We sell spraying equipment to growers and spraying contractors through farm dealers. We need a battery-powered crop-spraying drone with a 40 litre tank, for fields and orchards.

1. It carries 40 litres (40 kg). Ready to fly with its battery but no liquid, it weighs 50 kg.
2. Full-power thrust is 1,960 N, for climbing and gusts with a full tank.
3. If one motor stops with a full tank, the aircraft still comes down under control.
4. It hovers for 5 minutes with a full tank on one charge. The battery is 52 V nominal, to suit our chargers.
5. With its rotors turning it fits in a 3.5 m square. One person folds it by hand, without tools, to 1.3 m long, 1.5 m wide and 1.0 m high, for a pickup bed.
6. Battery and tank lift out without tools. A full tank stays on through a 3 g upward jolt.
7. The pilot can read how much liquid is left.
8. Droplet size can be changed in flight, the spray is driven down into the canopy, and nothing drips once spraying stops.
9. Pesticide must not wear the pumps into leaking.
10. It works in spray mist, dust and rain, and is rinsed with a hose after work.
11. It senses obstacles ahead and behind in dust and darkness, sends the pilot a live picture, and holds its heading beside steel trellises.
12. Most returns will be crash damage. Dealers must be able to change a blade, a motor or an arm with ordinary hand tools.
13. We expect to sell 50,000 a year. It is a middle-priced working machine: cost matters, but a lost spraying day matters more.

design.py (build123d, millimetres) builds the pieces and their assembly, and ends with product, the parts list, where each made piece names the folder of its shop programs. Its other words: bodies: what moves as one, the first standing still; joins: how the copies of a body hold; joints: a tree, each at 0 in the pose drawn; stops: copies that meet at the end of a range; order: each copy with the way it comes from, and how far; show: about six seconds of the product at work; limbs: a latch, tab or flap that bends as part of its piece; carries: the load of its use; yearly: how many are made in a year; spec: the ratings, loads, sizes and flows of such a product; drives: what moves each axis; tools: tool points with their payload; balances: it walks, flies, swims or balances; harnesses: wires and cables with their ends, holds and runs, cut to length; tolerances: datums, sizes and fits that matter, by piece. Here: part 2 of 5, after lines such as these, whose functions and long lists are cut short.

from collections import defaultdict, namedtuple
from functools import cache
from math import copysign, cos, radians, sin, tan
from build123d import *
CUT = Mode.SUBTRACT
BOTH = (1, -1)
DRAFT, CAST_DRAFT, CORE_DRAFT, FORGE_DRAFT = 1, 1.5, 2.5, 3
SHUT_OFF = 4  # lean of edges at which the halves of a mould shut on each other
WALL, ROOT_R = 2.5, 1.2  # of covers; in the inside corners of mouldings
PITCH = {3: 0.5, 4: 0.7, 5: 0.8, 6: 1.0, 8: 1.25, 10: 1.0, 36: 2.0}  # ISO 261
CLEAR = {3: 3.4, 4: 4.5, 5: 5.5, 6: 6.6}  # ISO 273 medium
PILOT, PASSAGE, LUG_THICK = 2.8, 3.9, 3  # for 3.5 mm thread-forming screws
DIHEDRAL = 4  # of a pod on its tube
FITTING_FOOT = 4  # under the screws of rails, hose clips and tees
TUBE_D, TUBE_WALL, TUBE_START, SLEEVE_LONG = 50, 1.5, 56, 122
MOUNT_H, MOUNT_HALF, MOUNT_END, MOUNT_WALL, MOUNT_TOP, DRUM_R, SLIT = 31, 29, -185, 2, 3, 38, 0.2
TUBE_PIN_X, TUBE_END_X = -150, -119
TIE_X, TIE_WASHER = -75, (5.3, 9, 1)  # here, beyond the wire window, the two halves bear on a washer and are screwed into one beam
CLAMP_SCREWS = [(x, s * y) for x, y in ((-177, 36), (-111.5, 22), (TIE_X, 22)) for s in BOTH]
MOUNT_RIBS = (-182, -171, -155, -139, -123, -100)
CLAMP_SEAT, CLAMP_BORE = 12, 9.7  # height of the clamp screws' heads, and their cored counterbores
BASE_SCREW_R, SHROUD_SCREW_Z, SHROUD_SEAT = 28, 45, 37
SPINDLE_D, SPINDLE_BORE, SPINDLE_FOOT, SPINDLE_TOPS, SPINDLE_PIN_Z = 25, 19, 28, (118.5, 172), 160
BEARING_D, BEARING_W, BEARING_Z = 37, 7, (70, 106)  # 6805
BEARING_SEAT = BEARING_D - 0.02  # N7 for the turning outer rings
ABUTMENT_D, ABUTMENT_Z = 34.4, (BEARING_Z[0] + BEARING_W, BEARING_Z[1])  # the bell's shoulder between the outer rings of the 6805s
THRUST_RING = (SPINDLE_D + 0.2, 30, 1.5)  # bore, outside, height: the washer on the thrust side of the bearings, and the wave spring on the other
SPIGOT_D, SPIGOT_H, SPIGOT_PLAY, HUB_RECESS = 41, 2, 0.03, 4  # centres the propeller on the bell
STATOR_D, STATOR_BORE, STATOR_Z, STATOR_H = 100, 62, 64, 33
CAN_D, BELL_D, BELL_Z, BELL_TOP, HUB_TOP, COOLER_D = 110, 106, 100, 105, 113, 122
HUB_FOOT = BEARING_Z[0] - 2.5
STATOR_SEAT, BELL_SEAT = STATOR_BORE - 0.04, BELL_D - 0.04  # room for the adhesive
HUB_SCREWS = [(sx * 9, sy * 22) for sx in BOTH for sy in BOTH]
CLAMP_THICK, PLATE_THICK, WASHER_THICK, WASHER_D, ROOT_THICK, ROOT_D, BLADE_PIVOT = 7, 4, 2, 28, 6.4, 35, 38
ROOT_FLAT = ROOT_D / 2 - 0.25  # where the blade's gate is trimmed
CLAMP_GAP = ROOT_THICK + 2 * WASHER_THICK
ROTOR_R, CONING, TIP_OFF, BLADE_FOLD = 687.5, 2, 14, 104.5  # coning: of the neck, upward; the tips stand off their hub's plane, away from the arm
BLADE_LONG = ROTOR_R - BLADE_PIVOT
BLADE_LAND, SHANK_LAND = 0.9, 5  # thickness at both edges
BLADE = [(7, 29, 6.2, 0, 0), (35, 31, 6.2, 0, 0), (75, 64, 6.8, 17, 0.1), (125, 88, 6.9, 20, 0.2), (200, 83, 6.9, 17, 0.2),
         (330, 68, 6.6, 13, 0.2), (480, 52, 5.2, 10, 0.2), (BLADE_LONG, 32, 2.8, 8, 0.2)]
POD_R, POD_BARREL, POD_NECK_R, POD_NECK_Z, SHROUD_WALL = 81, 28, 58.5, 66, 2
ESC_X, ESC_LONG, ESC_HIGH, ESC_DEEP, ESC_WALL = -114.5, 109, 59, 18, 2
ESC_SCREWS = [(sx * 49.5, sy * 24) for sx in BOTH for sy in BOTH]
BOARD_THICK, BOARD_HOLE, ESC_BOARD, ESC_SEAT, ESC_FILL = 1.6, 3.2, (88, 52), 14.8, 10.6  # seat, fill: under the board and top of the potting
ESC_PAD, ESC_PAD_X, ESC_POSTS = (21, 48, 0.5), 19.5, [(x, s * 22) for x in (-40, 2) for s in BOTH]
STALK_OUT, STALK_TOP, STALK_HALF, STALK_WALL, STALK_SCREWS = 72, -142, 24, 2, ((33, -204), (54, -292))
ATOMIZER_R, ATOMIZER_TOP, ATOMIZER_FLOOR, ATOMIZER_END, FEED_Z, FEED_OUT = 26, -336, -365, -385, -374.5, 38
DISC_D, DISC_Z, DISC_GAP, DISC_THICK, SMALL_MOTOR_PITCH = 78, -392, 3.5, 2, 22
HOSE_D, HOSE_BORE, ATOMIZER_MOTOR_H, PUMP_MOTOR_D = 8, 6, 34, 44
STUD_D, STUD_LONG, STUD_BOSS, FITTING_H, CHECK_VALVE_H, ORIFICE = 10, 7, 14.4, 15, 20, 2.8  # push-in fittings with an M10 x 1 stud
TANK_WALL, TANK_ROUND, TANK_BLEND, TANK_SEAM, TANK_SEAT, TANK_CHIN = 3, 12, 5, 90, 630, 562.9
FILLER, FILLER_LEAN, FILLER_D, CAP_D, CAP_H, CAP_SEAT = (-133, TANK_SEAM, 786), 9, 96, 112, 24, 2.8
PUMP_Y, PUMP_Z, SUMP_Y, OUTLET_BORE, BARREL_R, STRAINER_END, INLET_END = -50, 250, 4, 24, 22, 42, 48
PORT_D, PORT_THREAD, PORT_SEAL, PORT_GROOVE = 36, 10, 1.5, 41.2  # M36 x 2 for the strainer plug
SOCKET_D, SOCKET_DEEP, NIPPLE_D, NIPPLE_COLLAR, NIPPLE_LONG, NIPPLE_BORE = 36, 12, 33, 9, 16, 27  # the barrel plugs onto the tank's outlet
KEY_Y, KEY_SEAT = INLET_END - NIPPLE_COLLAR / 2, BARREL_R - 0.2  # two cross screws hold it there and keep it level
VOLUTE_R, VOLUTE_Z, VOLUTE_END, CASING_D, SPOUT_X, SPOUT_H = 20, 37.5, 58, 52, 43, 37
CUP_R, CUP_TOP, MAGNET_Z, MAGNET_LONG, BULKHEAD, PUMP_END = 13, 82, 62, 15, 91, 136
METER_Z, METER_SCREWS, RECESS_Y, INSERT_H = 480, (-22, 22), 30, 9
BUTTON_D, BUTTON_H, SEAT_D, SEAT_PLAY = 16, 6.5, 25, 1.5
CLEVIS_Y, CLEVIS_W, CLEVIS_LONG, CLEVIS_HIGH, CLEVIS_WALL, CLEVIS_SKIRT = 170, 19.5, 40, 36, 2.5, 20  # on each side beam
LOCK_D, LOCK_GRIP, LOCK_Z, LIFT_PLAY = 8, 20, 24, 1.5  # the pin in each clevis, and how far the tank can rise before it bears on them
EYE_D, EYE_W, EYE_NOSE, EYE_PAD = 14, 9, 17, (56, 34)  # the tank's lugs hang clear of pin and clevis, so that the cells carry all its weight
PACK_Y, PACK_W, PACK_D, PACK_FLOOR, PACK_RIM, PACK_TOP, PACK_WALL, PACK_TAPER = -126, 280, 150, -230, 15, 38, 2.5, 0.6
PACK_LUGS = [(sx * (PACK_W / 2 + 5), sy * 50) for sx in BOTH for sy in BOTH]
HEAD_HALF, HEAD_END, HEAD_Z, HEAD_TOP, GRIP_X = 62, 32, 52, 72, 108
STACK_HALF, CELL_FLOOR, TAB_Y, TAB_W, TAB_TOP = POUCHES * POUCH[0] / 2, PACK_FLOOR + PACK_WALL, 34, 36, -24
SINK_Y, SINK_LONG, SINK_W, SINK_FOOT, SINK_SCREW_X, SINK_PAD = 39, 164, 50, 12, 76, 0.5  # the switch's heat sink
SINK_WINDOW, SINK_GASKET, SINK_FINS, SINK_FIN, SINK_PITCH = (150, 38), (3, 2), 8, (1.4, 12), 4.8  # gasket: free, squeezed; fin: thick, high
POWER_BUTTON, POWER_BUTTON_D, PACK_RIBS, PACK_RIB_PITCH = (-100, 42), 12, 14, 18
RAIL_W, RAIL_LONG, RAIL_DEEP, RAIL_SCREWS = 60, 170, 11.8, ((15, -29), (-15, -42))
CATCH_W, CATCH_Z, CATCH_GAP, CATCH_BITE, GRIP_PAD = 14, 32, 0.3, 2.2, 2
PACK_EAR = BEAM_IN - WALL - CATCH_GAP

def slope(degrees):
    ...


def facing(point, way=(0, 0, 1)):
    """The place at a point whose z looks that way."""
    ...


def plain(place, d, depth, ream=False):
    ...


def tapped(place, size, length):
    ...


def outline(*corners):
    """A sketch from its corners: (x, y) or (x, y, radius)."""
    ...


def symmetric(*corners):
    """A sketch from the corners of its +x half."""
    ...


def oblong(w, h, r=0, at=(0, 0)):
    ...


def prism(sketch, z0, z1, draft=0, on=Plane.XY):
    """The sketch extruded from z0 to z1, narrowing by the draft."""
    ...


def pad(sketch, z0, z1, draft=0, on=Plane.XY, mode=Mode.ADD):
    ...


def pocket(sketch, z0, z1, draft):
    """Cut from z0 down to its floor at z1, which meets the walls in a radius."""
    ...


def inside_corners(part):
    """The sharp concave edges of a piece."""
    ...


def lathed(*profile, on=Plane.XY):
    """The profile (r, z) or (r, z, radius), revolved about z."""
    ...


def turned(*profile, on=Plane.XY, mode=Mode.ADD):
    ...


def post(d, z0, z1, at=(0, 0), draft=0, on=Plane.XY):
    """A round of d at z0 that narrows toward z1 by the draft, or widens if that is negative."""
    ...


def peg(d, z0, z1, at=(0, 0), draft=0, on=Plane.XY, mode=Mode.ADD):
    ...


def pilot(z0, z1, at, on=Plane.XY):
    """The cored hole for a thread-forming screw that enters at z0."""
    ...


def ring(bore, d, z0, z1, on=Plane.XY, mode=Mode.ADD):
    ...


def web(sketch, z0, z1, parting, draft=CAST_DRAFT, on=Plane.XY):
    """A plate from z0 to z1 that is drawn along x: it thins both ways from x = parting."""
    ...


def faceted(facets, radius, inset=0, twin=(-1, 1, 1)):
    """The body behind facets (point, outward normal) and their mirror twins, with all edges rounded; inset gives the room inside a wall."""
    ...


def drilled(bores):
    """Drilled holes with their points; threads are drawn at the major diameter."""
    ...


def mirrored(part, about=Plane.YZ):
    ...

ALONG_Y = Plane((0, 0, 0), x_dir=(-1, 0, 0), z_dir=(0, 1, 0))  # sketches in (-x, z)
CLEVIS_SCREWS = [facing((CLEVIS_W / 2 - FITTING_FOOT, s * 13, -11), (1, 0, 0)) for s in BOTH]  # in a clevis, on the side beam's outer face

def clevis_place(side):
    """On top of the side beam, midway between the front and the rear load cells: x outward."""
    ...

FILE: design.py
# ---------------------------------------------------------------- pods
BASE_SCREWS = [(BASE_SCREW_R * cos(radians(a)), BASE_SCREW_R * sin(radians(a))) for a in range(45, 360, 90)]
ESC_PLACE = Pos(ESC_X, MOUNT_HALF, 0) * Rot(-90, 0, 0)  # the upper motor's controller; its z looks away from the mount
ESC_BOARD_PLACE = ESC_PLACE * Pos(0, 0, ESC_SEAT) * Rot(180, 0, 0)
WIRE_WINDOW = (-105, -82, 16)  # from x, to x, height


def mount_plan(inset=0):
    half, r = MOUNT_HALF - inset, DRUM_R - inset
    with BuildSketch() as plan:
        Circle(r)
        add(oblong(-MOUNT_END - inset, 2 * half, 3, ((MOUNT_END + inset) / 2, 0)))
        fillet(plan.vertices().filter_by_position(Axis.X, -r + 1, -1), 3 + inset)
    return plan.face()


def mount_holes(up):
    side = [tapped(facing((ESC_X + x, s * (MOUNT_HALF - z * slope(DRAFT)), z), (0, s, 0)), 3, 8) for x, z in ESC_SCREWS if z > 0 for s in BOTH]
    clamp = [facing((x, y, SLIT), (0, 0, -1)) for x, y in CLAMP_SCREWS]
    return side + [plain(p, CLEAR[5], CLAMP_SEAT) if up > 0 else tapped(p, 5, CLAMP_SEAT + 2) for p in clamp]


def tube_room(up):
    tube = Plane(Pos(TUBE_PIN_X, 0, 0) * Rot(0, up * DIHEDRAL, 0) * Plane.YZ.location)
    lead_in = symmetric((TUBE_D / 2, 0), (TUBE_D / 2 + 6 * slope(SHUT_OFF), -6))
    return post(TUBE_D, -40, TUBE_END_X - TUBE_PIN_X, on=tube) + prism(lead_in, -40, TUBE_END_X - TUBE_PIN_X, on=tube)


def wire_room():
    x0, x1, high = WIRE_WINDOW
    return prism(outline((x0, 0), (x1, 0), (x1 - 1, high, 3), (x0 + 1, high, 3)), -MOUNT_HALF - 2, MOUNT_HALF + 2, on=Plane.XZ)


def mount(up, cast):
    """Half of the twin motor mount: the two halves clamp the tube between their saddles."""
    roof = MOUNT_H - MOUNT_TOP
    with BuildPart() as half:
        pad(mount_plan(), SLIT, MOUNT_H, DRAFT)
        pad(mount_plan(MOUNT_WALL), 0, roof, CAST_DRAFT, mode=CUT)
        inside = 2 * MOUNT_HALF - MOUNT_WALL
        for x, thick in ((MOUNT_END + 3.6, 6), (ESC_X - ESC_SCREWS[0][0], 6.5), (TUBE_END_X - 6, 5)):  # saddles
            pad(outline((x - thick / 2, roof + 1), (x + thick / 2, roof + 1), (x + thick / 2 - 1, SLIT), (x - thick / 2 + 1, SLIT)), -inside / 2, inside / 2, on=Plane.XZ)
        add(tube_room(up), mode=CUT)
        for s in BOTH:
            pad(oblong(9, 13, 2, (ESC_X + ESC_SCREWS[0][0] - 1, s * 21.5)), roof + 1, 20, CORE_DRAFT)
        for x, y in CLAMP_SCREWS:
            if abs(y) > MOUNT_HALF:
                root, tip = copysign(MOUNT_HALF - 1.8, y), y + copysign(7.3, y)
                pad(outline((x - 7.2, root), (x + 7.2, root), (x + 7.2, tip, 5), (x - 7.2, tip, 5)), SLIT, MOUNT_H, DRAFT)
            else:
                pad(oblong(13.2, 12.6, 3, (x, y)), roof + 1, SLIT, DRAFT)
            if x == TIE_X:
                peg(TIE_WASHER[1] + 0.2, TIE_WASHER[2] / 2, 0, (x, y), -CORE_DRAFT, mode=CUT)
            peg(CLAMP_BORE, CLAMP_SEAT, MOUNT_H + 1, (x, y), -DRAFT, mode=CUT)
            peg(3.9, 0, CLAMP_SEAT, (x, y), CORE_DRAFT, mode=CUT)
        for x in MOUNT_RIBS:
            pad(oblong(2.4, 2 * MOUNT_HALF - 5, 1, (x, 0)), MOUNT_H, MOUNT_H + 2, CAST_DRAFT)
        if up > 0:
            peg(5.6, TUBE_D / 2 - 2.5, roof + 1, (TUBE_PIN_X, 0), -CORE_DRAFT)  # clocks the pod on its tube
        add(wire_room(), mode=CUT)
        peg(33, roof, MOUNT_H, draft=-CORE_DRAFT, mode=CUT)
        for at in BASE_SCREWS:
            peg(CLEAR[5], roof, MOUNT_H, at, -CORE_DRAFT, mode=CUT)
        if not cast:
            drilled(mount_holes(up))
    return half.part


@cache
def make_upper_mount(cast=False):
    return mount(1, cast)


@cache
def make_lower_mount(cast=False):
    return mount(-1, cast)


BASE_SHOULDER = BEARING_Z[0] - THRUST_RING[2]
MOTOR_BASE_HOLES = [tapped(facing((x, y, MOUNT_H), (0, 0, -1)), 5, 11) for x, y in BASE_SCREWS] + [
    tapped(facing((0, s * SHROUD_SEAT, SHROUD_SCREW_Z), (0, s, 0)), 4, 9) for s in BOTH]


@cache
def make_motor_base(cast=False):
    """Carries the stator outside and the fixed spindle inside."""
    top, seat, bore, deck = STATOR_Z + STATOR_H, STATOR_SEAT / 2, SPINDLE_D / 2, 58
    outer = [(seat + 1.2, STATOR_Z), (seat + 0.4, top)] if cast else [(seat, STATOR_Z), (seat, top - 0.5), (seat - 0.5, top)]
    inner = [(bore - 0.4, BASE_SHOULDER), (bore - 1, deck), (bore - 0.3, SPINDLE_FOOT)] if cast else [(bore, BASE_SHOULDER), (bore, SPINDLE_FOOT)]
    with BuildPart() as base:
        turned((16.2, SPINDLE_FOOT), (17, deck - 1), (18, deck), (30.6, deck), (31.6, deck - 1), (33, MOUNT_H), (35.2, MOUNT_H), (33.8, STATOR_Z), *outer,
               (28.8, top), (27.8, deck + 4), (26.8, deck + 3), (16, deck + 3), (15, deck + 4), (14.3, BASE_SHOULDER), *inner)
        with PolarLocations(0, 4, 45):
            pad(outline((BASE_SCREW_R - 5, -5, 4.8), (33.3, -5), (33.3, 5), (BASE_SCREW_R - 5, 5, 4.8)), deck + 1, MOUNT_H, DRAFT)
            pad(oblong(10, 3.4, at=(20.6, 0)), deck + 1, MOUNT_H + 1, DRAFT)
        for s in BOTH:
            pad(oblong(12, 4, 1.5, (0, s * (SHROUD_SEAT - 2 + (SHROUD_SCREW_Z - MOUNT_H) * slope(DRAFT)))), MOUNT_H, SHROUD_SCREW_Z + 7, DRAFT)
        if not cast:
            drilled(MOTOR_BASE_HOLES)
    return base.part


SPINDLE_PRESS, SPINDLE_HEAD, CIRCLIP = 0.04, (29, 2.5), (23.9, 1.3)  # DIN 471 groove for 25
CIRCLIP_Z = HUB_TOP + THRUST_RING[2]
SPINDLE_HOLES = [plain(facing((0, SPINDLE_D / 2, SPINDLE_PIN_Z), (0, 1, 0)), 5, SPINDLE_D + 1)]


def spindle_profile(top):
    """Outside of a spindle, from its tip to its head: (r, z)."""
    r, tight = SPINDLE_D / 2, (SPINDLE_D + SPINDLE_PRESS) / 2
    return [(r - 0.6, top), (r, top - 1), (r, BEARING_Z[0]), (tight, BEARING_Z[0] - 1), (tight, SPINDLE_FOOT),
            (SPINDLE_HEAD[0] / 2, SPINDLE_FOOT), (SPINDLE_HEAD[0] / 2, SPINDLE_FOOT - SPINDLE_HEAD[1])]


def spindle(top, holes=()):
    with BuildPart() as shaft:
        turned(*spindle_profile(top), (SPINDLE_BORE / 2, SPINDLE_FOOT - SPINDLE_HEAD[1]), (SPINDLE_BORE / 2, top))
        ring(CIRCLIP[0], SPINDLE_D + 1, CIRCLIP_Z, CIRCLIP_Z + CIRCLIP[1], mode=CUT)
        if holes:
            drilled(holes)
    return shaft.part


@cache
def make_upper_spindle():
    return spindle(SPINDLE_TOPS[0])


@cache
def make_lower_spindle():
    """Reaches through the propeller, carries the stalk and passes hose and cable."""
    return spindle(SPINDLE_TOPS[1], SPINDLE_HOLES)


@cache
def make_spindle_cap():
    r = SPINDLE_BORE / 2
    with BuildPart() as cap:
        turned((0, 2), (SPINDLE_D / 2 - 0.8, 2), (SPINDLE_D / 2, 1.2), (SPINDLE_D / 2, 0), (r + 0.1, 0), (r + 0.1, -6), (r - 0.6, -8), (r - 2.2, -8), (r - 2.4, 0), (0, 0))
    return cap.part


BELL_HOLES = [tapped(Pos(x, y, HUB_TOP), 4, 12.5) for x, y in HUB_SCREWS]


@cache
def make_motor_bell(cast=False):
    """Spoked wheel between the magnet ring and the two bearings. They go in from either end, against a shoulder that passes the thrust on both ways."""
    r, bore, under = BELL_SEAT / 2, BEARING_SEAT / 2, BELL_TOP - 2.5
    rim = [(r + 0.6, BELL_Z), (r + 0.4, BELL_TOP)] if cast else [(r, BELL_Z), (r, BELL_TOP)]
    top, pilot_r = HUB_TOP + SPIGOT_H, (SPIGOT_D - SPIGOT_PLAY) / 2
    spigot = [(pilot_r + 0.5, HUB_TOP), (pilot_r + 0.4, top)] if cast else [(pilot_r, HUB_TOP), (pilot_r, top - 0.4), (pilot_r - 0.4, top)]
    (low, high), land, lead_in = ABUTMENT_Z, ABUTMENT_D / 2, (bore + 0.4, HUB_FOOT)
    waist = (land - (high - low) / 2 * slope(CAST_DRAFT), (low + high) / 2)
    seats = ([(bore - 0.3, top), (bore - 0.7, high + 0.4), (land, high + 0.4), waist, (land, low - 0.4), (bore - 0.7, low - 0.4), (bore - 0.4, HUB_FOOT + 2)] if cast else
             [(bore + 0.4, top), (bore, top - 0.4), (bore, high), (land, high), waist, (land, low), (bore, low), (bore, HUB_FOOT + 1)])
    with BuildPart() as bell:
        turned((20.8, HUB_FOOT), (21.8, under - 1.5), (23.3, under), (r - 2.4, under), (r - 2.2, BELL_Z), *rim, (22, BELL_TOP), (21.7, HUB_TOP), *spigot, *seats, lead_in)
        with PolarLocations(0, 8, 22.5):
            pad(outline((31, -7.5, 3), (46, -13, 3), (46, 13, 3), (31, 7.5, 3)), BELL_TOP, under, CORE_DRAFT, mode=CUT)
        for at in HUB_SCREWS:
            peg(8.4, BELL_TOP, HUB_TOP, at, CAST_DRAFT)
            peg(8.4, under, BELL_Z - 4, at, CAST_DRAFT)
        if not cast:
            drilled(BELL_HOLES)
    return bell.part


COOLER_Z = BELL_TOP + 3


@cache
def make_cooling_cover():
    """A radial fan on the bell, keyed round its screw bosses and held down by the clamp."""
    r = COOLER_D / 2
    with BuildPart() as cover:
        turned((22.4, COOLER_Z), (r, COOLER_Z), (r - 0.05, COOLER_Z + 1.2), (r - 0.8, COOLER_Z + 1.8), (29.2, COOLER_Z + 2.4), (29, HUB_TOP), (27.2, HUB_TOP), (27, COOLER_Z + 2.4), (22.5, COOLER_Z + 2.4))
        with PolarLocations(0, 16):
            pad(oblong(24, 1.4, at=(r - 13.5, 0)), COOLER_Z, BELL_TOP, DRAFT)
        for at in HUB_SCREWS:
            peg(8.6, COOLER_Z, HUB_TOP, at, -DRAFT, mode=CUT)
    return cover.part


CLAMP_POST, CLAMP_POST_Y, FORGE_STOCK = (29, 11, 4.5), HUB_SCREWS[0][1] + 1, 1  # post: long, wide, corner
CLAMP_PLAN = symmetric((17, 29.5, 8), (BLADE_PIVOT + 16, 12, 15), (BLADE_PIVOT + 16, -12, 15), (17, -29.5, 8))
CLAMP_BASE_HOLES = [plain(Pos(x, y, CLAMP_THICK + CLAMP_GAP), CLEAR[4], CLAMP_THICK + CLAMP_GAP + 1) for x, y in HUB_SCREWS] + [
    tapped(Pos(s * BLADE_PIVOT, 0, CLAMP_THICK), 6, CLAMP_THICK + 2) for s in BOTH]
CLAMP_PLATE_HOLES = [plain(Pos(x, y, PLATE_THICK), CLEAR[4], PLATE_THICK + 1) for x, y in HUB_SCREWS] + [
    plain(Pos(s * BLADE_PIVOT, 0, PLATE_THICK), 6.2, PLATE_THICK + 1) for s in BOTH]


@cache
def make_clamp_base(cast=False):
    """Its posts and the seat of the blades are milled in one set-up, since they set the squeeze of the friction washers."""
    stock = FORGE_STOCK * cast
    with BuildPart() as clamp:
        pad(CLAMP_PLAN, 0, CLAMP_THICK + stock, FORGE_DRAFT)
        for s in BOTH:
            pad(oblong(*CLAMP_POST, (0, s * CLAMP_POST_Y)), CLAMP_THICK, CLAMP_THICK + CLAMP_GAP + stock, FORGE_DRAFT)
        peg(33.5, 0, CLAMP_THICK + stock, draft=-5, mode=CUT)
        if not cast:
            peg(SPIGOT_D, 0, HUB_RECESS, mode=CUT)
            drilled(CLAMP_BASE_HOLES)
    return clamp.part


@cache
def make_clamp_plate(cast=False):
    with BuildPart() as plate:
        pad(CLAMP_PLAN, 0, PLATE_THICK, FORGE_DRAFT)
        chamfer(plate.edges().group_by(Axis.Z)[-1], 1)
        peg(28, 0, PLATE_THICK, draft=-5, mode=CUT)
        if cast:
            extrude(plate.faces().sort_by(Axis.Z)[0], FORGE_STOCK, taper=-5)
        else:
            drilled(CLAMP_PLATE_HOLES)
    return plate.part


BLADE_BUSH = (6.1, 10, CLAMP_GAP - 0.05)  # bore, outside, length: ground and graded to be 0.05 shorter than its blade and washers
WASHER_BORE = BLADE_BUSH[1] + 0.3


@cache
def make_blade_bush():
    with BuildPart() as bush:
        ring(*BLADE_BUSH[:2], 0, BLADE_BUSH[2])
    return bush.part


@cache
def make_friction_washer():
    with BuildPart() as washer:
        ring(WASHER_BORE, WASHER_D, 0, WASHER_THICK)
    return washer.part


AEROFOIL = [(0, 0), (0.1, 1.2), (0.38, 1.45), (0.7, 0.55), (1, 0)]  # control points: part of the chord, part of the thickness


def aerofoil(row, up, face):
    """Control points from leading to trailing edge, of the top (face 1), the camber line (0) or the underside (-1)."""
    x, chord, thick, pitch, camber = row
    out, land, points = max(x - ROOT_D, 0), BLADE_LAND if pitch else SHANK_LAND, []
    share = out / (BLADE_LONG - ROOT_D)
    rise = slope(CONING) * out * (1 - share) + up * TIP_OFF * share ** 2
    for t, full in AEROFOIL:
        y = chord * (0.5 - 0.6 * camber - t)
        z = camber * chord * t * (1 - t) + face * (land + (thick - land) * full) / 2
        points.append(Vector(x, y * cos(radians(pitch)), rise + y * sin(radians(pitch)) + z))
    return points


def faired(rows):
    """A smooth skin that begins and ends on the outer rows of control points and follows the others."""
    joints = [rows[0], *([(p + q) / 2 for p, q in zip(a, b)] for a, b in zip(rows[1:-2], rows[2:-1])), rows[-1]]
    return [Face.make_bezier_surface(list(patch)) for patch in zip(joints, rows[1:-1], joints[1:])]


def blade(up):
    """Turns anticlockwise from above. Its neck cones upward on both rotors, so that its spin relieves the bending of its lift;
    a lower blade then curves down, away from the arm, and its spin draws it straight."""
    top, under = ([aerofoil(row, up, face) for row in BLADE] for face in BOTH)
    skin = faired(top) + faired(under)
    for k in (0, -1):
        skin += faired([[a[k], b[k]] for a, b in zip(top, under)])
        skin.append(Face(Wire([Edge.make_bezier(*top[k]), Edge.make_line(top[k][-1], under[k][-1]), Edge.make_bezier(*under[k][::-1]), Edge.make_line(under[k][0], top[k][0])])))
    r, h, bore = ROOT_D / 2, ROOT_THICK / 2, BLADE_BUSH[1] / 2 + 0.1
    with BuildPart() as part:
        add(Solid(Shell(skin)))
        turned((bore, 0), (bore + 0.05, h), (r - 0.55, h), (r - 0.05, h - 0.5), (r, 0), (r - 0.05, 0.5 - h), (r - 0.55, -h), (bore + 0.05, -h), on=Rot(0, 0, 180))
        split(bisect_by=Plane.YZ.offset(-ROOT_FLAT))
    return part.part


@cache
def make_upper_blade_ccw():
    return blade(1)


@cache
def make_upper_blade_cw():
    return mirrored(make_upper_blade_ccw(), Plane.XZ)


@cache
def make_lower_blade_ccw():
    return blade(-1)


@cache
def make_lower_blade_cw():
    return mirrored(make_lower_blade_ccw(), Plane.XZ)


SHROUD_MOUTH = (MOUNT_HALF + ESC_DEEP + 6.5, MOUNT_H + 0.5)  # half width and height of the opening for the mount
SHROUD_VENT, SHROUD_VENT_X = (16, 4), 24


def barrel(inset):
    half = [(POD_R - inset, POD_BARREL - inset * 0.3, 0 if inset else 8), (POD_NECK_R - inset, POD_NECK_Z - 4 - inset * 0.3, 0 if inset else 3),
            (POD_NECK_R - inset, POD_NECK_Z + inset), (0, POD_NECK_Z + inset)]
    return lathed(*half, *[(p[0], -p[1], *p[2:]) for p in reversed(half)], on=Rot(0, 0, -90))


@cache
def make_pod_shroud():
    with BuildPart() as shroud:
        add(barrel(0))
        add(barrel(SHROUD_WALL), mode=CUT)
        for s in BOTH:
            at = (0, s * SHROUD_SCREW_Z)
            seat = Plane((0, SHROUD_SEAT, at[1]), z_dir=(0, 1, s * slope(DRAFT)))  # the drafted pad of a motor base
            add(post(12.5, SHROUD_SEAT - 1, POD_R, at, -DRAFT, ALONG_Y).split(seat) & barrel(SHROUD_WALL / 2))
            peg(8.6, SHROUD_SEAT + 2.5, POD_R, at, -DRAFT, ALONG_Y, CUT)
            peg(CLEAR[4], SHROUD_SEAT - 1, SHROUD_SEAT + 3, at, on=ALONG_Y, mode=CUT)
            pad(oblong(*SHROUD_VENT, 1.5, (SHROUD_VENT_X, s * SHROUD_SCREW_Z)), SHROUD_SEAT, POD_R, on=ALONG_Y, mode=CUT)
        split(bisect_by=ALONG_Y)
        wide, high = SHROUD_MOUTH
        pad(outline((-1, high + 1), (wide, high, 4), (wide, -high, 4), (-1, -high - 1)), -POD_R - 1, -POD_R / 2, on=Plane.YZ, mode=CUT)
    return shroud.part


ESC_NOTCH, ESC_FIN = 19, 3.5  # half width of the way out for the phase leads; height of the fins


def controller_room():
    """Inside the tray, round the posts of the board and the plinth under its bridge."""
    x, y = ESC_LONG / 2 - ESC_WALL, ESC_HIGH / 2 - ESC_WALL
    corner = [(x - 7, y, 1.5), (x - 7, y - 7.5, 3), (x, y - 7.5, 1.5)]
    room = prism(symmetric(*corner, *[(a, -b, r) for a, b, r in reversed(corner)]), -1, ESC_DEEP, CORE_DRAFT)
    plinth = prism(oblong(ESC_PAD[0] + 0.4, ESC_PAD[1] + 0.4, 1, (ESC_PAD_X, 0)), ESC_DEEP, ESC_SEAT + ESC_PAD[2], CORE_DRAFT)
    return room - plinth - [post(6, ESC_SEAT, ESC_DEEP, at, -CORE_DRAFT) for at in ESC_POSTS]

@cache
def make_controller_potting():
    """Poured until only the cans, the terminals and the socket stand out. What lies over the small parts is left undrawn"""
    with BuildPart() as compound:
        add(controller_room())
        split(bisect_by=Plane.XY.offset(ESC_FILL))
        pad(oblong(*ESC_BOARD), ESC_SEAT - BOARD_THICK, ESC_SEAT, mode=CUT)
        pad(oblong(ESC_BOARD[0] - 1, ESC_BOARD[1] - 2), ESC_FILL, ESC_DEEP, mode=CUT)
    return compound.part


ESC_HOLES = [tapped(facing((x, y, ESC_SEAT), (0, 0, -1)), 3, 5.5) for x, y in ESC_POSTS]


def controller_notch():
    return prism(symmetric((ESC_NOTCH + 0.5, -2), (ESC_NOTCH, ESC_FILL - 0.4, 2)), ESC_LONG / 2 - 5, ESC_LONG / 2 + 1, on=Plane.YZ)


@cache
def make_controller_case(cast=False):
    """Finned tray of a speed controller. Its rim follows the draft of the mount's two halves."""
    top = ESC_DEEP + ESC_WALL
    with BuildPart() as case:
        pad(oblong(ESC_LONG, ESC_HIGH, 5), -1, top, CAST_DRAFT)
        add(controller_room(), mode=CUT)
        with GridLocations(0, 5.2, 1, 7):
            pad(oblong(ESC_LONG - 14, 2), top, top + ESC_FIN, CORE_DRAFT)
        for at in ESC_POSTS:
            peg(6, top, top + ESC_FIN, at, CORE_DRAFT)
        for at in ESC_SCREWS:
            peg(CLEAR[3], 5, -1, at, -CORE_DRAFT, mode=CUT)
            peg(5.9, 5, top, at, -CAST_DRAFT, mode=CUT)
        add(controller_notch(), mode=CUT)
        pad(symmetric((0, 0), (ESC_HIGH, -ESC_HIGH * slope(DRAFT)), (ESC_HIGH, -3)), -ESC_LONG, ESC_LONG, on=Plane.YZ, mode=CUT)
        if not cast:
            drilled(ESC_HOLES)
    return case.part


def board(plan, holes=(), others=()):
    """holes: for M3 screws; others: (place, diameter)."""
    with BuildPart() as pcb:
        extrude(plan, BOARD_THICK)
        for at, d in [*((at, BOARD_HOLE) for at in holes), *others]:
            peg(d, 0, BOARD_THICK, at, mode=CUT)
    return pcb.part


@cache
def make_controller_board():
    return board(oblong(*ESC_BOARD), ESC_POSTS)


# ---------------------------------------------------------------- atomizers
STALK = [((0, STALK_HALF, 0), (0, 1, 0)),
         ((12, 0, -172), (0.62, 0.06, 0.78)), ((12, 13, -173), (0.45, 0.7, 0.56)),
         ((60, 0, -210), (0.95, 0.06, 0.3)), ((59, 13, -210), (0.67, 0.7, 0.21)),
         ((2, 0, -215), (-0.94, 0.06, -0.34)), ((3, 13, -215), (-0.66, 0.7, -0.24)),
         ((0, 0, ATOMIZER_TOP + 5), (0, 0.06, -1)), ((-4, 0, -190), (-1, 0.06, 0))]
STALK_FLOOR, STALK_END, HOSE_EXIT, HOSE_WAY, COLLAR = -214, ATOMIZER_TOP - 6, -9, HOSE_D + 5, 4.2
STALK_NECK, BAND_Z, BAND_W = 32, STALK_TOP - 9, 7  # a band draws the neck shut


def stalk_skin(inset):
    r, foot = SPINDLE_D / 2, ATOMIZER_R + COLLAR - inset
    top = [(0, STALK_TOP + 1), (r, STALK_TOP + 1), (r, -175)] if inset else [(0, STALK_TOP), (STALK_NECK / 2, STALK_TOP), (STALK_NECK / 2, BAND_Z - 2), (r + 2.5, -172)]
    with BuildPart() as skin:
        turned(*top, (19 - inset, -186), (19 - inset, STALK_FLOOR + 3 + inset / 2), (16.5 - inset / 2, STALK_FLOOR + 0.5 + inset), (0, STALK_FLOOR + inset), on=Rot(0, 0, -90))
        add(faceted(STALK, 4, inset, (1, -1, 1)))
        turned((0, ATOMIZER_TOP + 21 - inset), (18, ATOMIZER_TOP + 20 - inset), (foot, ATOMIZER_TOP + 10 - inset / 2),
               (foot, STALK_END + 0.6 + inset), (0, STALK_END - 1 + inset * 1.5), on=Pos(STALK_OUT, 0, 0) * Rot(0, 0, -90))
    return skin.part


@cache
def make_stalk_half(passage=True):
    """One of two shells that clamp the spindle above and the atomizer housing below, keyed to both."""
    with BuildPart() as half:
        add(stalk_skin(0))
        add(stalk_skin(STALK_WALL), mode=CUT)
        peg(2 * ATOMIZER_R, STALK_END - 2, ATOMIZER_TOP, (STALK_OUT, 0), mode=CUT)
        peg(HOSE_WAY, STALK_FLOOR - 1, STALK_FLOOR + 5, (HOSE_EXIT, 0), mode=CUT)
        peg(4.7, SPINDLE_BORE / 2 + 0.5, SPINDLE_D / 2 + 1, (0, -SPINDLE_PIN_Z), -DRAFT, ALONG_Y)
        pad(oblong(3, 6, at=(-STALK_OUT, ATOMIZER_TOP + 1)), ATOMIZER_R + 3, ATOMIZER_R - 2, DRAFT / 2, ALONG_Y)
        split(bisect_by=ALONG_Y.offset(SLIT))
        for x, z in STALK_SCREWS:
            peg(11 if passage else 6.6, SLIT, STALK_HALF - 1, (-x, z), -DRAFT, ALONG_Y)
            if passage:
                peg(7.2, 3, STALK_HALF + 1, (-x, z), -DRAFT, ALONG_Y, CUT)
                peg(PASSAGE, 0, 4, (-x, z), on=ALONG_Y, mode=CUT)
            else:
                pilot(SLIT, STALK_HALF - 3, (-x, z), ALONG_Y)
    return half.part


@cache
def make_stalk_back():
    return mirrored(make_stalk_half(False), Plane.XZ)


FEED = Plane((0, 0, FEED_Z), x_dir=(0, 1, 0), z_dir=(-1, 0, 0))
FEED_HOLES = [tapped(FEED.location * Pos(0, 0, FEED_OUT), STUD_D, STUD_LONG + 1.5)]


@cache
def make_atomizer_housing(cast=False):
    """The motor stands on its floor; below, liquid runs round the shaft's guard tube onto the disc."""
    r, under = ATOMIZER_R, ATOMIZER_FLOOR - 2.5
    with BuildPart() as housing:
        turned((r - 2, ATOMIZER_TOP), (r + 2, ATOMIZER_TOP), (r + 1.9, ATOMIZER_TOP - 3.4), (r, ATOMIZER_TOP - 3.4), (r, STALK_END), (r - 0.8, ATOMIZER_END), (r - 2.6, ATOMIZER_END),
               (r - 3, under, ROOT_R), (7.3, under, 0.8), (7, ATOMIZER_END + 3), (5.3, ATOMIZER_END + 3), (5, ATOMIZER_FLOOR), (r - 2.6, ATOMIZER_FLOOR, ROOT_R))
        pad(oblong(3.1, 3 * r), ATOMIZER_TOP, ATOMIZER_TOP - 2, mode=CUT)
        peg(STUD_BOSS, r - 2, FEED_OUT, draft=DRAFT, on=FEED)
        peg(STUD_D - 1.6, FEED_OUT, r + 1.5, draft=DRAFT, on=FEED, mode=CUT)
        peg(5, FEED_OUT, r - 5, draft=DRAFT, on=FEED, mode=CUT)
        for s in BOTH:
            peg(CLEAR[3], under, ATOMIZER_FLOOR, (0, s * SMALL_MOTOR_PITCH / 2), mode=CUT)
        if not cast:
            drilled(FEED_HOLES)
    return housing.part


DISC_HUB = (ATOMIZER_END + 1, DISC_Z - DISC_THICK - 1)  # top and bottom
SHAFT_FLAT = 2  # from the axis of the small motors' 5 mm shafts


@cache
def make_lower_disc():
    r, under = DISC_D / 2, DISC_Z - DISC_THICK
    with BuildPart() as disc:
        turned((2.6, DISC_HUB[0]), (4.8, DISC_HUB[0]), (5, DISC_Z), (r, DISC_Z), (r - 0.2, DISC_Z - 1), (r - 8, under), (6, under), (5.5, DISC_HUB[1]), (2.55, DISC_HUB[1]))
        pad(oblong(1, 4, at=(SHAFT_FLAT + 0.55, 0)), *DISC_HUB[::-1], DRAFT / 4)
        with PolarLocations(0, 18):
            pad(oblong(18, 1.3, at=(r - 10, 0)), DISC_Z, DISC_Z + DISC_GAP, DRAFT)
    return disc.part


@cache
def make_upper_disc():
    r, z = DISC_D / 2, DISC_Z + DISC_GAP
    with BuildPart() as disc:
        turned((ATOMIZER_R + 0.5, z), (r, z), (r - 0.2, z + 1.2), (ATOMIZER_R + 2.6, z + DISC_THICK), (ATOMIZER_R + 2.4, z + 5), (ATOMIZER_R + 0.7, z + 5))
    return disc.part


# ---------------------------------------------------------------- tank
LEAN = 0.035  # two degrees of draft, as a part of a facet's normal
TANK_ROOF = [((208, TANK_SEAM, 0), (1, -LEAN, 0)), ((208, TANK_SEAM, 0), (1, 0.06, 0)),
             ((0, TANK_SEAM, 739), (0, -LEAN, 1)), ((0, TANK_SEAM, 739), (0, LEAN, 1)),
             ((0, TANK_SEAM, TANK_SEAT), (0, -LEAN, -1)), ((0, TANK_SEAM, TANK_SEAT), (0, LEAN, -1)),
             ((0, -48, 0), (0, -1, 0)), ((0, 330, 0), (0, 1, 0)),
             ((208, TANK_SEAM, 708), (1, -0.07, 1)), ((208, TANK_SEAM, 708), (1, 0.095, 1)),
             ((0, -48, 708), (0, -0.6, 1)), ((0, 330, 690), (0, 0.9, 1)),
             ((158, -48, 0), (1, -1.2, 0)), ((140, 330, 0), (1, 1, 0))]
TANK_BELLY = [((147, TANK_SEAM, 0), (1, -LEAN, 0)), ((147, TANK_SEAM, 0), (1, LEAN, 0)),
              ((147, TANK_SEAM, 420), (1, -0.05, -0.22)), ((147, TANK_SEAM, 420), (1, 0.05, -0.22)),
              ((0, TANK_SEAM, 272), (0, -LEAN, -1)), ((0, TANK_SEAM, 272), (0, 0.42, -1)),
              ((0, -12, 0), (0, -1, 0)), ((0, 305, 0), (0, 1, 0)), ((0, 0, 690), (0, 0, 1)),
              ((120, -12, 500), (1, -1, -0.17)), ((115, 305, 0), (1, 1, 0))]
TANK_SUMP = [((40, TANK_SEAM, 222), (1, -LEAN, -0.3)), ((40, TANK_SEAM, 222), (1, 0.1, -0.3)),
             ((0, TANK_SEAM, 218), (0, -LEAN, -1)), ((0, TANK_SEAM, 218), (0, 0.9, -1)), ((0, SUMP_Y, 0), (0, -1, 0)), ((0, 0, 345), (0, 0, 1))]
TANK_STEP = [((196, TANK_SEAM, 752), (1, -LEAN, 0.15)), ((196, TANK_SEAM, 752), (1, 0.07, 0.15)),
             ((52, TANK_SEAM, 752), (-1, -LEAN, 0.3)), ((52, TANK_SEAM, 752), (-1, LEAN, 0.3)),
             ((0, TANK_SEAM, 754), (0, -LEAN, 1)), ((0, TANK_SEAM, 754), (0, 0.05, 1)),
             ((0, -42, 722), (0, -0.7, 1)), ((0, -42, 0), (0, -1, 0)), ((0, 270, 745), (0, 1, 0.8)), ((0, 0, 660), (0, 0, -1)),
             ((152, -42, 0), (1, -1.2, 0)), ((134, 326, 0), (1, 1, 0))]
TANK_NOSE = [((70, 300, 0), (1, 0.2, 0)), ((0, 356, 0), (0, 1, 0)), ((0, 336, TANK_CHIN), (0, LEAN, -1)), ((0, 356, 640), (0, 1, 0.8)), ((0, 270, 0), (0, -1, 0)), ((0, 0, 700), (0, 0, 1))]
TANK_RECESS = [((46, RECESS_Y, 0), (1, 0.12, 0)), ((0, RECESS_Y, 0), (0, 1, 0)), ((0, -150, 0), (0, -1, 0)), ((0, RECESS_Y, 340), (0, 0.8, -1)), ((0, RECESS_Y, 600), (0, 1, 0.5))]
FILLER_PLACE = Pos(*FILLER) * Rot(0, -FILLER_LEAN, 0)
OUTLET = facing((0, SUMP_Y, PUMP_Z), (0, -1, 0))
OUTLET_HOLES = [plain(OUTLET, OUTLET_BORE, TANK_WALL + 2)]
CAM_Z, CAM_OUT, CAM_LONG, LEDGE_LONG = -9, 2.5, 44, 27
CAP_GASKET, GASKET_STRETCH, VENT_D = (FILLER_D - 20, FILLER_D - 0.4, 4), 0.8, 8  # closed-cell EPDM


def blended(body, other, radius, mode=Mode.ADD):
    """Joins or cuts, and rounds the edges where the two meet."""
    whole = (body - other if mode == CUT else body + other).solid()
    seam = [edge @ 0.5 for edge in new_edges(body, other, combined=whole)]
    return whole.fillet(radius, [edge for edge in whole.edges() if edge @ 0.5 in seam]).solid()


def cam_ramps():
    """They draw the cap down on its gasket; its hollow ledges then drop into place round them."""
    return prism(symmetric((CAM_LONG / 2, 12), (CAM_LONG / 2, CAM_Z + 2.8), (8, CAM_Z - 0.4)), -FILLER_D, FILLER_D, on=Plane.YZ)


@cache
def tank_body(inset=0):
    """The tank's outside, or with an inset the room in it. The filler runs on to the blow pin."""
    body, r = faceted(TANK_ROOF, TANK_ROUND, inset), FILLER_D / 2 - inset
    filler = lathed((0, -85), (r + 20, -85), (r + 19, -52 - 0.3 * inset, TANK_ROUND - inset), (r, -24 - 0.3 * inset, TANK_BLEND + inset),
                    (r, 80), (0, 80), on=FILLER_PLACE * Rot(0, 0, 30))
    for lobe in (*(faceted(facets, TANK_ROUND, inset) for facets in (TANK_BELLY, TANK_SUMP, TANK_NOSE)), faceted(TANK_STEP, TANK_ROUND, inset, (1, 1, 1)), filler):
        body = blended(body, lobe, TANK_BLEND + inset)
    body = blended(body, faceted(TANK_RECESS, TANK_ROUND, -inset), TANK_BLEND + TANK_WALL - inset, CUT)
    cams = lathed((r - 1, CAM_Z - 0.2), (r + CAM_OUT, CAM_Z + 0.5), (r + CAM_OUT, CAM_Z + 3.8), (r - 1, CAM_Z + 4.5))
    return body if inset else body + FILLER_PLACE * (cams & cam_ramps())


@cache
def make_tank():
    with BuildPart() as tank:
        add(tank_body())
        add(tank_body(TANK_WALL), mode=CUT)
        peg(FILLER_D + 2, 0, 90, on=Plane(FILLER_PLACE), mode=CUT)
        drilled(OUTLET_HOLES)
    return tank.part


def cap_windows():
    """The room above the cap's two ledges."""
    r = FILLER_D / 2
    return lathed((r + 0.3, CAM_Z + 0.05), (r + 3.2, CAM_Z + 0.6), (r + 3.5, 10), (r, 10)) & prism(oblong(3 * r, LEDGE_LONG + 1), 10, -20, DRAFT) & cam_ramps()


@cache
def make_filler_cap():
    r, top = FILLER_D / 2, CAP_SEAT
    with BuildPart() as cap:
        turned((0, top), (r + 2.8, top), (r + 3.1, 8 - CAP_H), (r + 5.4, 8 - CAP_H), (r + 5.8, top), (CAP_D / 2, top),
               (CAP_D / 2 - 0.3, 9, 1), (CAP_D / 2 - 3, 9, 1), (CAP_D / 2 - 3.5, top + 3), (0, top + 3))
        add(lathed((r + 0.4, CAM_Z + 1), (r + 4, CAM_Z + 1), (r + 4, CAM_Z - 3.5), (r + 0.5, CAM_Z - 2.4)) & prism(oblong(3 * r, LEDGE_LONG), 0, -20, DRAFT))
        add(cap_windows(), mode=CUT)
        seat = (CAP_GASKET[0] + GASKET_STRETCH) / 2
        turned((seat - 1.8, top), (seat - 1.7, top - 5), (seat - 0.6, top - 5), (seat, top - 3), (seat, top))  # the gasket is stretched over it
        with PolarLocations(0, 12):
            pad(oblong(3, 2.4, 0.8, (r + 6.2, 0)), top, 9 - CAP_H, DRAFT)
        pad(oblong(28, 16, 5, (-CAP_D / 2 - 11, 0)), top, top + 2.5, DRAFT)  # tab
        peg(VENT_D, top, top + 3, draft=-DRAFT, mode=CUT)  # for the air inlet valve
    return cap.part


@cache
def make_cap_gasket():
    with BuildPart() as gasket:
        ring(*CAP_GASKET[:2], 0, CAP_GASKET[2])
    return gasket.part


@cache
def make_tank_seat():
    """Welded under the tank; it spreads the load of a cell's button and keeps the tank from sliding off it."""
    r, top, rim = BUTTON_D / 2 + SEAT_PLAY, BUTTON_H + WALL, BUTTON_H - 4
    with BuildPart() as seat:
        turned((0, top), (SEAT_D / 2, top), (SEAT_D / 2 - 0.2, rim), (r + 1.2, rim), (r + 0.1, rim + 1.5), (r, BUTTON_H), (0, BUTTON_H))
    return seat.part


LOCK_PLACE = facing((CLEVIS_W / 2, 0, LOCK_Z), (1, 0, 0))
CLEVIS_HOLES = [plain(LOCK_PLACE, LOCK_D + 0.1, CLEVIS_W + 1), *(plain(p * Pos(0, 0, FITTING_FOOT), CLEAR[4], FITTING_FOOT + 1) for p in CLEVIS_SCREWS)]


def clevis_section():
    """Corners (x, z): two cheeks with lead-ins, a floor that lies on the side beam and a skirt that is screwed to it."""
    out, slot, face = CLEVIS_W / 2, CLEVIS_W / 2 - CLEVIS_WALL, CLEVIS_W / 2 - FITTING_FOOT
    cheek = [(out, CLEVIS_HIGH), (out - 1, CLEVIS_HIGH), (slot, CLEVIS_HIGH - 3), (slot, FITTING_FOOT + 1), (slot - 1, FITTING_FOOT)]
    return [(-out, 0), (face - 1, 0), (face, -1), (face, -CLEVIS_SKIRT), (out, -CLEVIS_SKIRT), *cheek, *[(-x, z) for x, z in reversed(cheek)]]


@cache
def make_tank_clevis():
    with BuildPart() as clevis:
        pad(outline(*clevis_section()), -CLEVIS_LONG / 2, CLEVIS_LONG / 2, on=Plane.XZ)
        drilled(CLEVIS_HOLES)
    return clevis.part


TANK_SHOULDER = Plane((0, TANK_SEAM, TANK_SEAT), x_dir=(0, 1, LEAN), z_dir=(0, -LEAN, 1))  # its underside, ahead of the seam


def lug_place(side):
    """At its eye, which lies round the lock pin with most of the room above: y toward the tank's shoulder, z along the pin."""
    pin = (clevis_place(side) * Pos(0, 0, LOCK_Z)).position
    return Plane(pin + (0, 0, (EYE_D - LOCK_D) / 2 - LIFT_PLAY), TANK_SHOULDER.x_dir, (1, 0, 0)).location


@cache
def make_tank_lug():
    """Hot-plate welded under a shoulder of the tank, in the jig that sets the three seats."""
    top, (long, wide), rib = -TANK_SHOULDER.to_local_coords(lug_place(1).position).Z, EYE_PAD, TANK_WALL
    under = top - rib
    plate, hollow = (symmetric((r, y), (r, -r, r - 0.5)) for r, y in ((EYE_NOSE, top - 1), (EYE_NOSE - rib, top)))
    with BuildPart() as lug:
        for x in (rib / 2 - EYE_NOSE, EYE_NOSE - rib / 2):
            web(symmetric((wide / 2 - 1, top - 1), (wide / 2 - 1, under - 1), (EYE_W / 2 - 1, under - 14)), x - rib / 2, x + rib / 2, 0, DRAFT, Plane.ZY)
        for s in BOTH:
            pad(plate, 0, s * rib / 2, DRAFT)
            pad((plate - hollow).face(), 0, s * EYE_W / 2, DRAFT)
            pad(oblong(long, rib, 1, (0, top - rib / 2)), 0, s * wide / 2, DRAFT / 2)
            peg(EYE_D + 2 * rib, 0, s * EYE_W / 2, draft=DRAFT)
            peg(EYE_D, 0, s * EYE_W / 2, draft=-DRAFT, mode=CUT)
    return lug.part


# ---------------------------------------------------------------- pumps
def pump_axis(side):
    """In the pump body: z outward along a pump."""
    return Plane((0, 0, 0), (0, 0, 1), (side, 0, 0))


PUMP_SCREWS = [(s * 33, 0) for s in BOTH]
PUMP_PORTS = [Pos(0, INLET_END, 0) * ALONG_Y.location, facing((0, -STRAINER_END, 0), (0, -1, 0))]
SPOUTS = [Pos(s * SPOUT_X, 0, SPOUT_H) for s in BOTH]
KEY_SCREWS = [facing((s * KEY_SEAT, KEY_Y, 0), (s, 0, 0)) for s in BOTH]
PORT_HOLES = [tapped(PUMP_PORTS[1], PORT_D, PORT_THREAD + 3), *(tapped(p, STUD_D, STUD_LONG + 1.5) for p in SPOUTS),
              *(plain(p, PASSAGE, KEY_SEAT - SOCKET_D / 2 + 1) for p in KEY_SCREWS)]


@cache
def make_pump_body(cast=False):
    """Strainer barrel between two pump casings, plugged onto the tank's outlet."""
    r, bore, neck = CASING_D / 2, (PORT_D - PITCH[PORT_D]) / 2, 11.5
    with BuildPart() as body:
        turned((0, -STRAINER_END), *[(BARREL_R + 0.2 - abs(y) * slope(0.6), y) for y in (-STRAINER_END, 0, INLET_END)], (0, INLET_END), on=ALONG_Y * Rot(0, 0, 90))
        peg(2 * neck, -VOLUTE_Z, VOLUTE_Z, on=pump_axis(1) * Rot(0, 0, 90))
        fillet(inside_corners(body.part), 2)
        for s in BOTH:
            turned((0, VOLUTE_Z - 8), (neck, VOLUTE_Z - 8), (neck, VOLUTE_Z - 3.6, 2), (r - 2.5, VOLUTE_Z - 2.4, 2), (r - 2.5, VOLUTE_END - 4), (r, VOLUTE_END - 3.8), (r, VOLUTE_END), (0, VOLUTE_END),
                   on=pump_axis(s) * Rot(0, 0, 180))
            turned((0, 14), (STUD_BOSS / 2, 14), (STUD_BOSS / 2, SPOUT_H, 0.4), (0, SPOUT_H), on=Pos(s * SPOUT_X, 0, 0) * Rot(0, 0, 90 - 90 * s))
            for x, y in PUMP_SCREWS:
                peg(7, VOLUTE_END - 8, VOLUTE_END, (x, y), on=pump_axis(s))
                pad(oblong(10, 4, at=(x - copysign(6, x), y)), VOLUTE_END - 8, VOLUTE_END, on=pump_axis(s))
                pilot(VOLUTE_END, VOLUTE_END - 8, (x, y), pump_axis(s))
        turned((0, -STRAINER_END), (bore, -STRAINER_END), (bore - 0.6, 0), (NIPPLE_D / 2 + 0.2, INLET_END - SOCKET_DEEP), (SOCKET_D / 2, INLET_END - SOCKET_DEEP),
               (SOCKET_D / 2 + 0.1, INLET_END - 1), (SOCKET_D / 2 + 0.7, INLET_END), (0, INLET_END), on=ALONG_Y * Rot(0, 0, 90), mode=CUT)
        for s in BOTH:
            turned((0, 13), (8, 13), (8.4, VOLUTE_Z), (VOLUTE_R - 0.3, VOLUTE_Z, ROOT_R), (VOLUTE_R, VOLUTE_END - 1.5), (VOLUTE_R + 2.7, VOLUTE_END - 1.5), (VOLUTE_R + 2.7, VOLUTE_END), (0, VOLUTE_END),
                   on=pump_axis(s) * Rot(0, 0, 180), mode=CUT)
            for d, z in ((HOSE_BORE + 0.4, 15), (STUD_D - 1.6, SPOUT_H - 10)):
                peg(d, SPOUT_H, z, (s * SPOUT_X, 0), DRAFT / 2, mode=CUT)
        if not cast:
            drilled(PORT_HOLES)
    return body.part


NIPPLE_HOLES = [plain(facing((s * SOCKET_D / 2, 0, KEY_Y - INLET_END), (s, 0, 0)), PILOT, 6) for s in BOTH]


@cache
def make_tank_outlet(cast=False):
    """Hot-plate welded to the sump in a jig that lays its cross holes level. An O-ring seals on its nose."""
    foot, bore, collar, nose = SUMP_Y - PUMP_Y - INLET_END, NIPPLE_BORE / 2, SOCKET_D / 2 - 0.1, NIPPLE_D / 2
    with BuildPart() as nipple:
        turned((bore + 0.3, foot), (nose, foot), (nose + 0.1, 2.5), (BARREL_R - 0.1, 2.5), (BARREL_R, 0), (collar + 0.1, 0), (collar, -NIPPLE_COLLAR), (nose + 0.03, -NIPPLE_COLLAR),
               (nose - 0.03, 1 - NIPPLE_LONG), (nose - 0.6, -NIPPLE_LONG), (bore + 0.3, -NIPPLE_LONG), (bore, 0))
        for s in BOTH:  # these keep the screws' holes blind
            pad(oblong(6, 5, 1.5, (s * (bore - 1.2), 0)), 0, -NIPPLE_COLLAR, DRAFT)
        if not cast:
            drilled(NIPPLE_HOLES)
    return nipple.part


AXLE_D, AXLE_PRESS, PUMP_LUG, IMPELLER_Z, IMPELLER_BACK = 4, 0.1, 5.3, VOLUTE_Z + 1, VOLUTE_Z + 10


@cache
def make_pump_cup():
    """Shuts the liquid off from the magnet that drives the impeller, and holds the axle."""
    flange, seat = VOLUTE_END + 2.5, (AXLE_D - AXLE_PRESS) / 2
    with BuildPart() as cup:
        turned((0, CUP_TOP + 3.5), (4, CUP_TOP + 3.5), (4.1, CUP_TOP, 0.8), (CUP_R + 1.2, CUP_TOP, 2), (CUP_R + 1.6, flange, 1), (25.6, flange), (25.7, VOLUTE_END), (VOLUTE_R - 0.1, VOLUTE_END),
               (VOLUTE_R - 0.2, VOLUTE_END - 3), (VOLUTE_R - 2, VOLUTE_END - 3), (VOLUTE_R - 2.1, VOLUTE_END, 1), (CUP_R + 0.2, VOLUTE_END), (CUP_R - 0.2, CUP_TOP - 1.8, 1),
               (4.1, CUP_TOP - 1.8, 1), (4, CUP_TOP - 4.5), (seat, CUP_TOP - 4.5), (seat, CUP_TOP + 2), (0, CUP_TOP + 2))
    return cup.part


@cache
def make_impeller():
    back, end = IMPELLER_BACK, MAGNET_Z + MAGNET_LONG
    with BuildPart() as wheel:
        turned((2.38, back), (VOLUTE_R - 2.5, back), (VOLUTE_R - 2.6, back + 2.5), (7.2, back + 2.5), (6.4, back + 3.3), (6.2, MAGNET_Z), (5.03, MAGNET_Z), (4.88, end), (2.1, end))
        with PolarLocations(0, 6):
            pad(oblong(10.5, 1.6, 0.6), back, IMPELLER_Z, DRAFT, Plane(Pos(11.6, 0, 0) * Rot(0, 0, -30)))
    return wheel.part


CARRIER_R, CARRIER_FLOOR = 19.5, CUP_TOP + 4.5


@cache
def make_magnet_carrier():
    with BuildPart() as carrier:
        turned((CARRIER_R + 0.15, MAGNET_Z), (CARRIER_R + 2.2, MAGNET_Z), (CARRIER_R + 1.4, CUP_TOP + 3, 3), (7, CUP_TOP + 3.5, ROOT_R), (6.8, CARRIER_FLOOR + 1), (5.2, CARRIER_FLOOR + 1.5), (5, BULKHEAD + 2), (0, BULKHEAD + 2),
               (0, CARRIER_FLOOR), (4.7, CARRIER_FLOOR), (4.9, CUP_TOP + 1), (CARRIER_R - 1.2, CUP_TOP + 1, ROOT_R), (CARRIER_R - 1, MAGNET_Z + MAGNET_LONG), (CARRIER_R, MAGNET_Z + MAGNET_LONG))
        add(post(5.06, CARRIER_FLOOR, BULKHEAD + 2) & prism(oblong(6.06, 6, at=(SHAFT_FLAT - 3, 0)), 0, 100), mode=CUT)  # the shaft's flat drives it
    return carrier.part


@cache
def make_pump_housing():
    """Presses the cup on its O-ring and carries the motor."""
    r, shoulder = CASING_D / 2, VOLUTE_END + 2.5
    with BuildPart() as housing:
        turned((r, VOLUTE_END), (r + 2.8, VOLUTE_END), (r + 2.7, shoulder + 2.5), (25.6, shoulder + 3.5), (24.9, BULKHEAD + 2.5, 2), (6.5, BULKHEAD + 2.5),
               (6.5, BULKHEAD), (22.4, BULKHEAD, 1), (23, shoulder), (r - 0.1, shoulder))
        for x, y in PUMP_SCREWS:
            pad(oblong(10.5, 8, 3, (x - copysign(1, x), y)), VOLUTE_END, VOLUTE_END + PUMP_LUG, DRAFT)
            peg(PASSAGE, VOLUTE_END, VOLUTE_END + PUMP_LUG, (x, y), mode=CUT)
        with PolarLocations(0, 8):
            pad(oblong(4, 2.2, 0.8, (25.8, 0)), shoulder + 2, BULKHEAD - 8, DRAFT)
        for s in BOTH:
            peg(CLEAR[3], BULKHEAD, BULKHEAD + 3, (0, s * SMALL_MOTOR_PITCH / 2), mode=CUT)
    return housing.part


# ---------------------------------------------------------------- battery
def screw_lug(x, y, seam, up):
    """An ear on a side wall's seam: plain above it, with a boss below it."""
    pad(oblong(12, 8, 3.8, (x - copysign(2, x), y)), seam, seam + up * LUG_THICK, DRAFT)
    if up > 0:
        peg(PASSAGE, seam, seam + LUG_THICK, (x, y), mode=CUT)
    else:
        peg(7, seam, seam - 11, (x, y), DRAFT)
        pilot(seam, seam - 11, (x, y))


@cache
def make_battery_case():
    with BuildPart() as case:
        pad(oblong(PACK_W, PACK_D, 12), PACK_RIM, PACK_FLOOR, PACK_TAPER)
        fillet(case.edges().group_by(Axis.Z)[0], 4)
        for x, y in PACK_LUGS:
            screw_lug(x, y, PACK_RIM, -1)
        for s in BOTH:
            for y in (-RAIL_W / 2 - 2.4, RAIL_W / 2 + 2.4):  # guides beside the rail
                pad(oblong(10, 3.6, at=(s * (PACK_W / 2 + 2), y)), PACK_RIM, -110, 0.5)
            for y in (-25, -13, 13, 25):  # these stand on the rail
                pad(oblong(11, 2.4, at=(s * (PACK_EAR - 5.5), y)), PACK_RIM, 0, DRAFT)
            with GridLocations(PACK_RIB_PITCH, 0, PACK_RIBS, 1):
                pad(oblong(6, 7, at=(0, s * (PACK_D / 2 - 2.5))), PACK_RIM, PACK_FLOOR + 8, 0.5)
        fillet(inside_corners(case.part).filter_by_position(Axis.Y, -RAIL_W / 2 - 6, RAIL_W / 2 + 6), 1)
        pocket(oblong(PACK_W - 2 * PACK_WALL, PACK_D - 2 * PACK_WALL, 12 - PACK_WALL), PACK_RIM, CELL_FLOOR, PACK_TAPER)
        neck = symmetric(*[(HEAD_HALF - PACK_WALL - 0.4 + (HEAD_Z - z) * slope(SHUT_OFF), z) for z in (HEAD_Z, 0)])
        tongue = prism(oblong(PACK_W / 2, PACK_WALL, at=(0, (PACK_D - PACK_WALL) / 2)), PACK_RIM, HEAD_Z - 0.2, PACK_TAPER)
        add(tongue & prism(neck, 0, PACK_D, on=ALONG_Y))  # closes the lid's neck
    return case.part


@cache
def make_battery_lid():
    """Its head reaches over the crossbeam and holds the plug."""
    reach = HEAD_END - PACK_Y

    def skin(inset):
        head = [((HEAD_HALF, 0, HEAD_Z), (1, 0, slope(SHUT_OFF))), ((0, reach, HEAD_Z), (0, 1, 0.1)), ((0, 0, HEAD_TOP), (0, 0, 1)), ((0, 22, PACK_TOP), (0, -1, 1.2)), ((0, 0, 5), (0, 0, -1))]
        lid = prism(oblong(PACK_W - 2 * inset, PACK_D - 2 * inset, 12 - inset), PACK_RIM, PACK_TOP - inset, 2)
        neck, foot = PACK_D / 2 + 0.3 + inset, PACK_RIM - inset
        under = prism(outline((-100, 0), (-100, foot), (neck, foot), (neck + 0.5, HEAD_Z - inset), (300, HEAD_Z - inset), (300, 0)), -100, 100, on=Plane.YZ)
        return [lid.fillet(8 - inset, lid.edges().group_by(Axis.Z)[-1]), faceted(head, 5, inset) - under]

    with BuildPart() as lid:
        add(skin(0))
        for x, y in PACK_LUGS:
            screw_lug(x, y, PACK_RIM, 1)
        for s in BOTH:  # for the rails' catches
            pad(oblong(12, CATCH_W + 4, 1, (s * (PACK_EAR - 6), 0)), PACK_RIM, CATCH_Z, DRAFT / 2)
            pad(oblong(6.5, CATCH_W, 1, (s * (PACK_EAR - 5.5), 0)), PACK_RIM, CATCH_Z - PACK_WALL, DRAFT, mode=CUT)
        with GridLocations(22, 0, 5, 1):
            pad(oblong(2, 60, 0.8, (0, reach - 42)), HEAD_TOP - 1, HEAD_TOP + 4, 2)
        add(skin(PACK_WALL), mode=CUT)
        pad(oblong(*SINK_WINDOW, 2, (0, -SINK_Y)), PACK_TOP, PACK_TOP - PACK_WALL, DRAFT, mode=CUT)
        peg(POWER_BUTTON_D + 0.3, PACK_TOP, PACK_TOP - PACK_WALL, POWER_BUTTON, DRAFT, mode=CUT)
        for s in BOTH:
            peg(28, PACK_TOP - PACK_WALL, PACK_TOP - PACK_WALL - GRIP_PAD, (s * GRIP_X, 0), 75)
            peg(CLEAR[4], PACK_TOP, PACK_TOP - PACK_WALL - GRIP_PAD, (s * GRIP_X, 0), -DRAFT, mode=CUT)
    return lid.part


GRIP_RISE, GRIP_W = 24, 26
GRIP_HOLES = [plain(facing((s * GRIP_X, 0, 0), (0, 0, -1)), CLEAR[4], 6) for s in BOTH]


@cache
def make_battery_handle(cast=False):
    with BuildPart() as handle:
        arch = outline(*[(s * x, y, r) for s in BOTH for x, y, r in ((40, GRIP_RISE, 124), (GRIP_X - 19, 4, 26), (GRIP_X + 9, 4, 1), (GRIP_X + 9, 0, 0), (GRIP_X - 20, 0, 30), (39, GRIP_RISE - 4, 120))[::s]])
        for s in BOTH:
            pad(arch, 0, s * GRIP_W / 2, DRAFT / 2, ALONG_Y)
        if not cast:
            drilled(GRIP_HOLES)
    return handle.part

def battery_rail(side):
    """Guides and carries the pack. A springy catch snaps over its lid, and lets go at a firm pull on the handle."""
    hook, barb = CATCH_Z - CATCH_GAP - 0.1, CATCH_GAP + CATCH_BITE
    with BuildPart() as rail:
        pad(oblong(RAIL_W, RAIL_LONG, 5, (0, -RAIL_LONG / 2)), 0, RAIL_DEEP, DRAFT / 2)
        for y, long in ((-11, 15), (-35.5, 29), (-72, 39), (-112, 36), (-150, 35)):
            pocket(oblong(RAIL_W - 5, long, 3, (0, y)), RAIL_DEEP, WALL, DRAFT)
        for x, y in RAIL_SCREWS:
            peg(10, WALL, FITTING_FOOT, (side * x, y), DRAFT)
            peg(CLEAR[4], 0, FITTING_FOOT, (side * x, y), -DRAFT, mode=CUT)
        pad(oblong(CATCH_W, hook + 13, 2, (0, (hook + 9) / 2)), 0, WALL, DRAFT)
        pad(outline((-1, 1), (3, 1), (3, WALL), (0, WALL, ROOT_R), (-0.3, WALL + 2), (-1, WALL + 2)), 0.3 - CATCH_W / 2, CATCH_W / 2 - 0.3, on=Plane.YZ)  # the catch's root
        pad(outline((hook, WALL), (hook + barb, WALL + barb), (hook + barb + 1, WALL + barb), (hook + 9, WALL)), 1 - CATCH_W / 2, CATCH_W / 2 - 1, on=Plane.YZ)
    return rail.part


@cache
def make_right_battery_rail():
    return battery_rail(1)
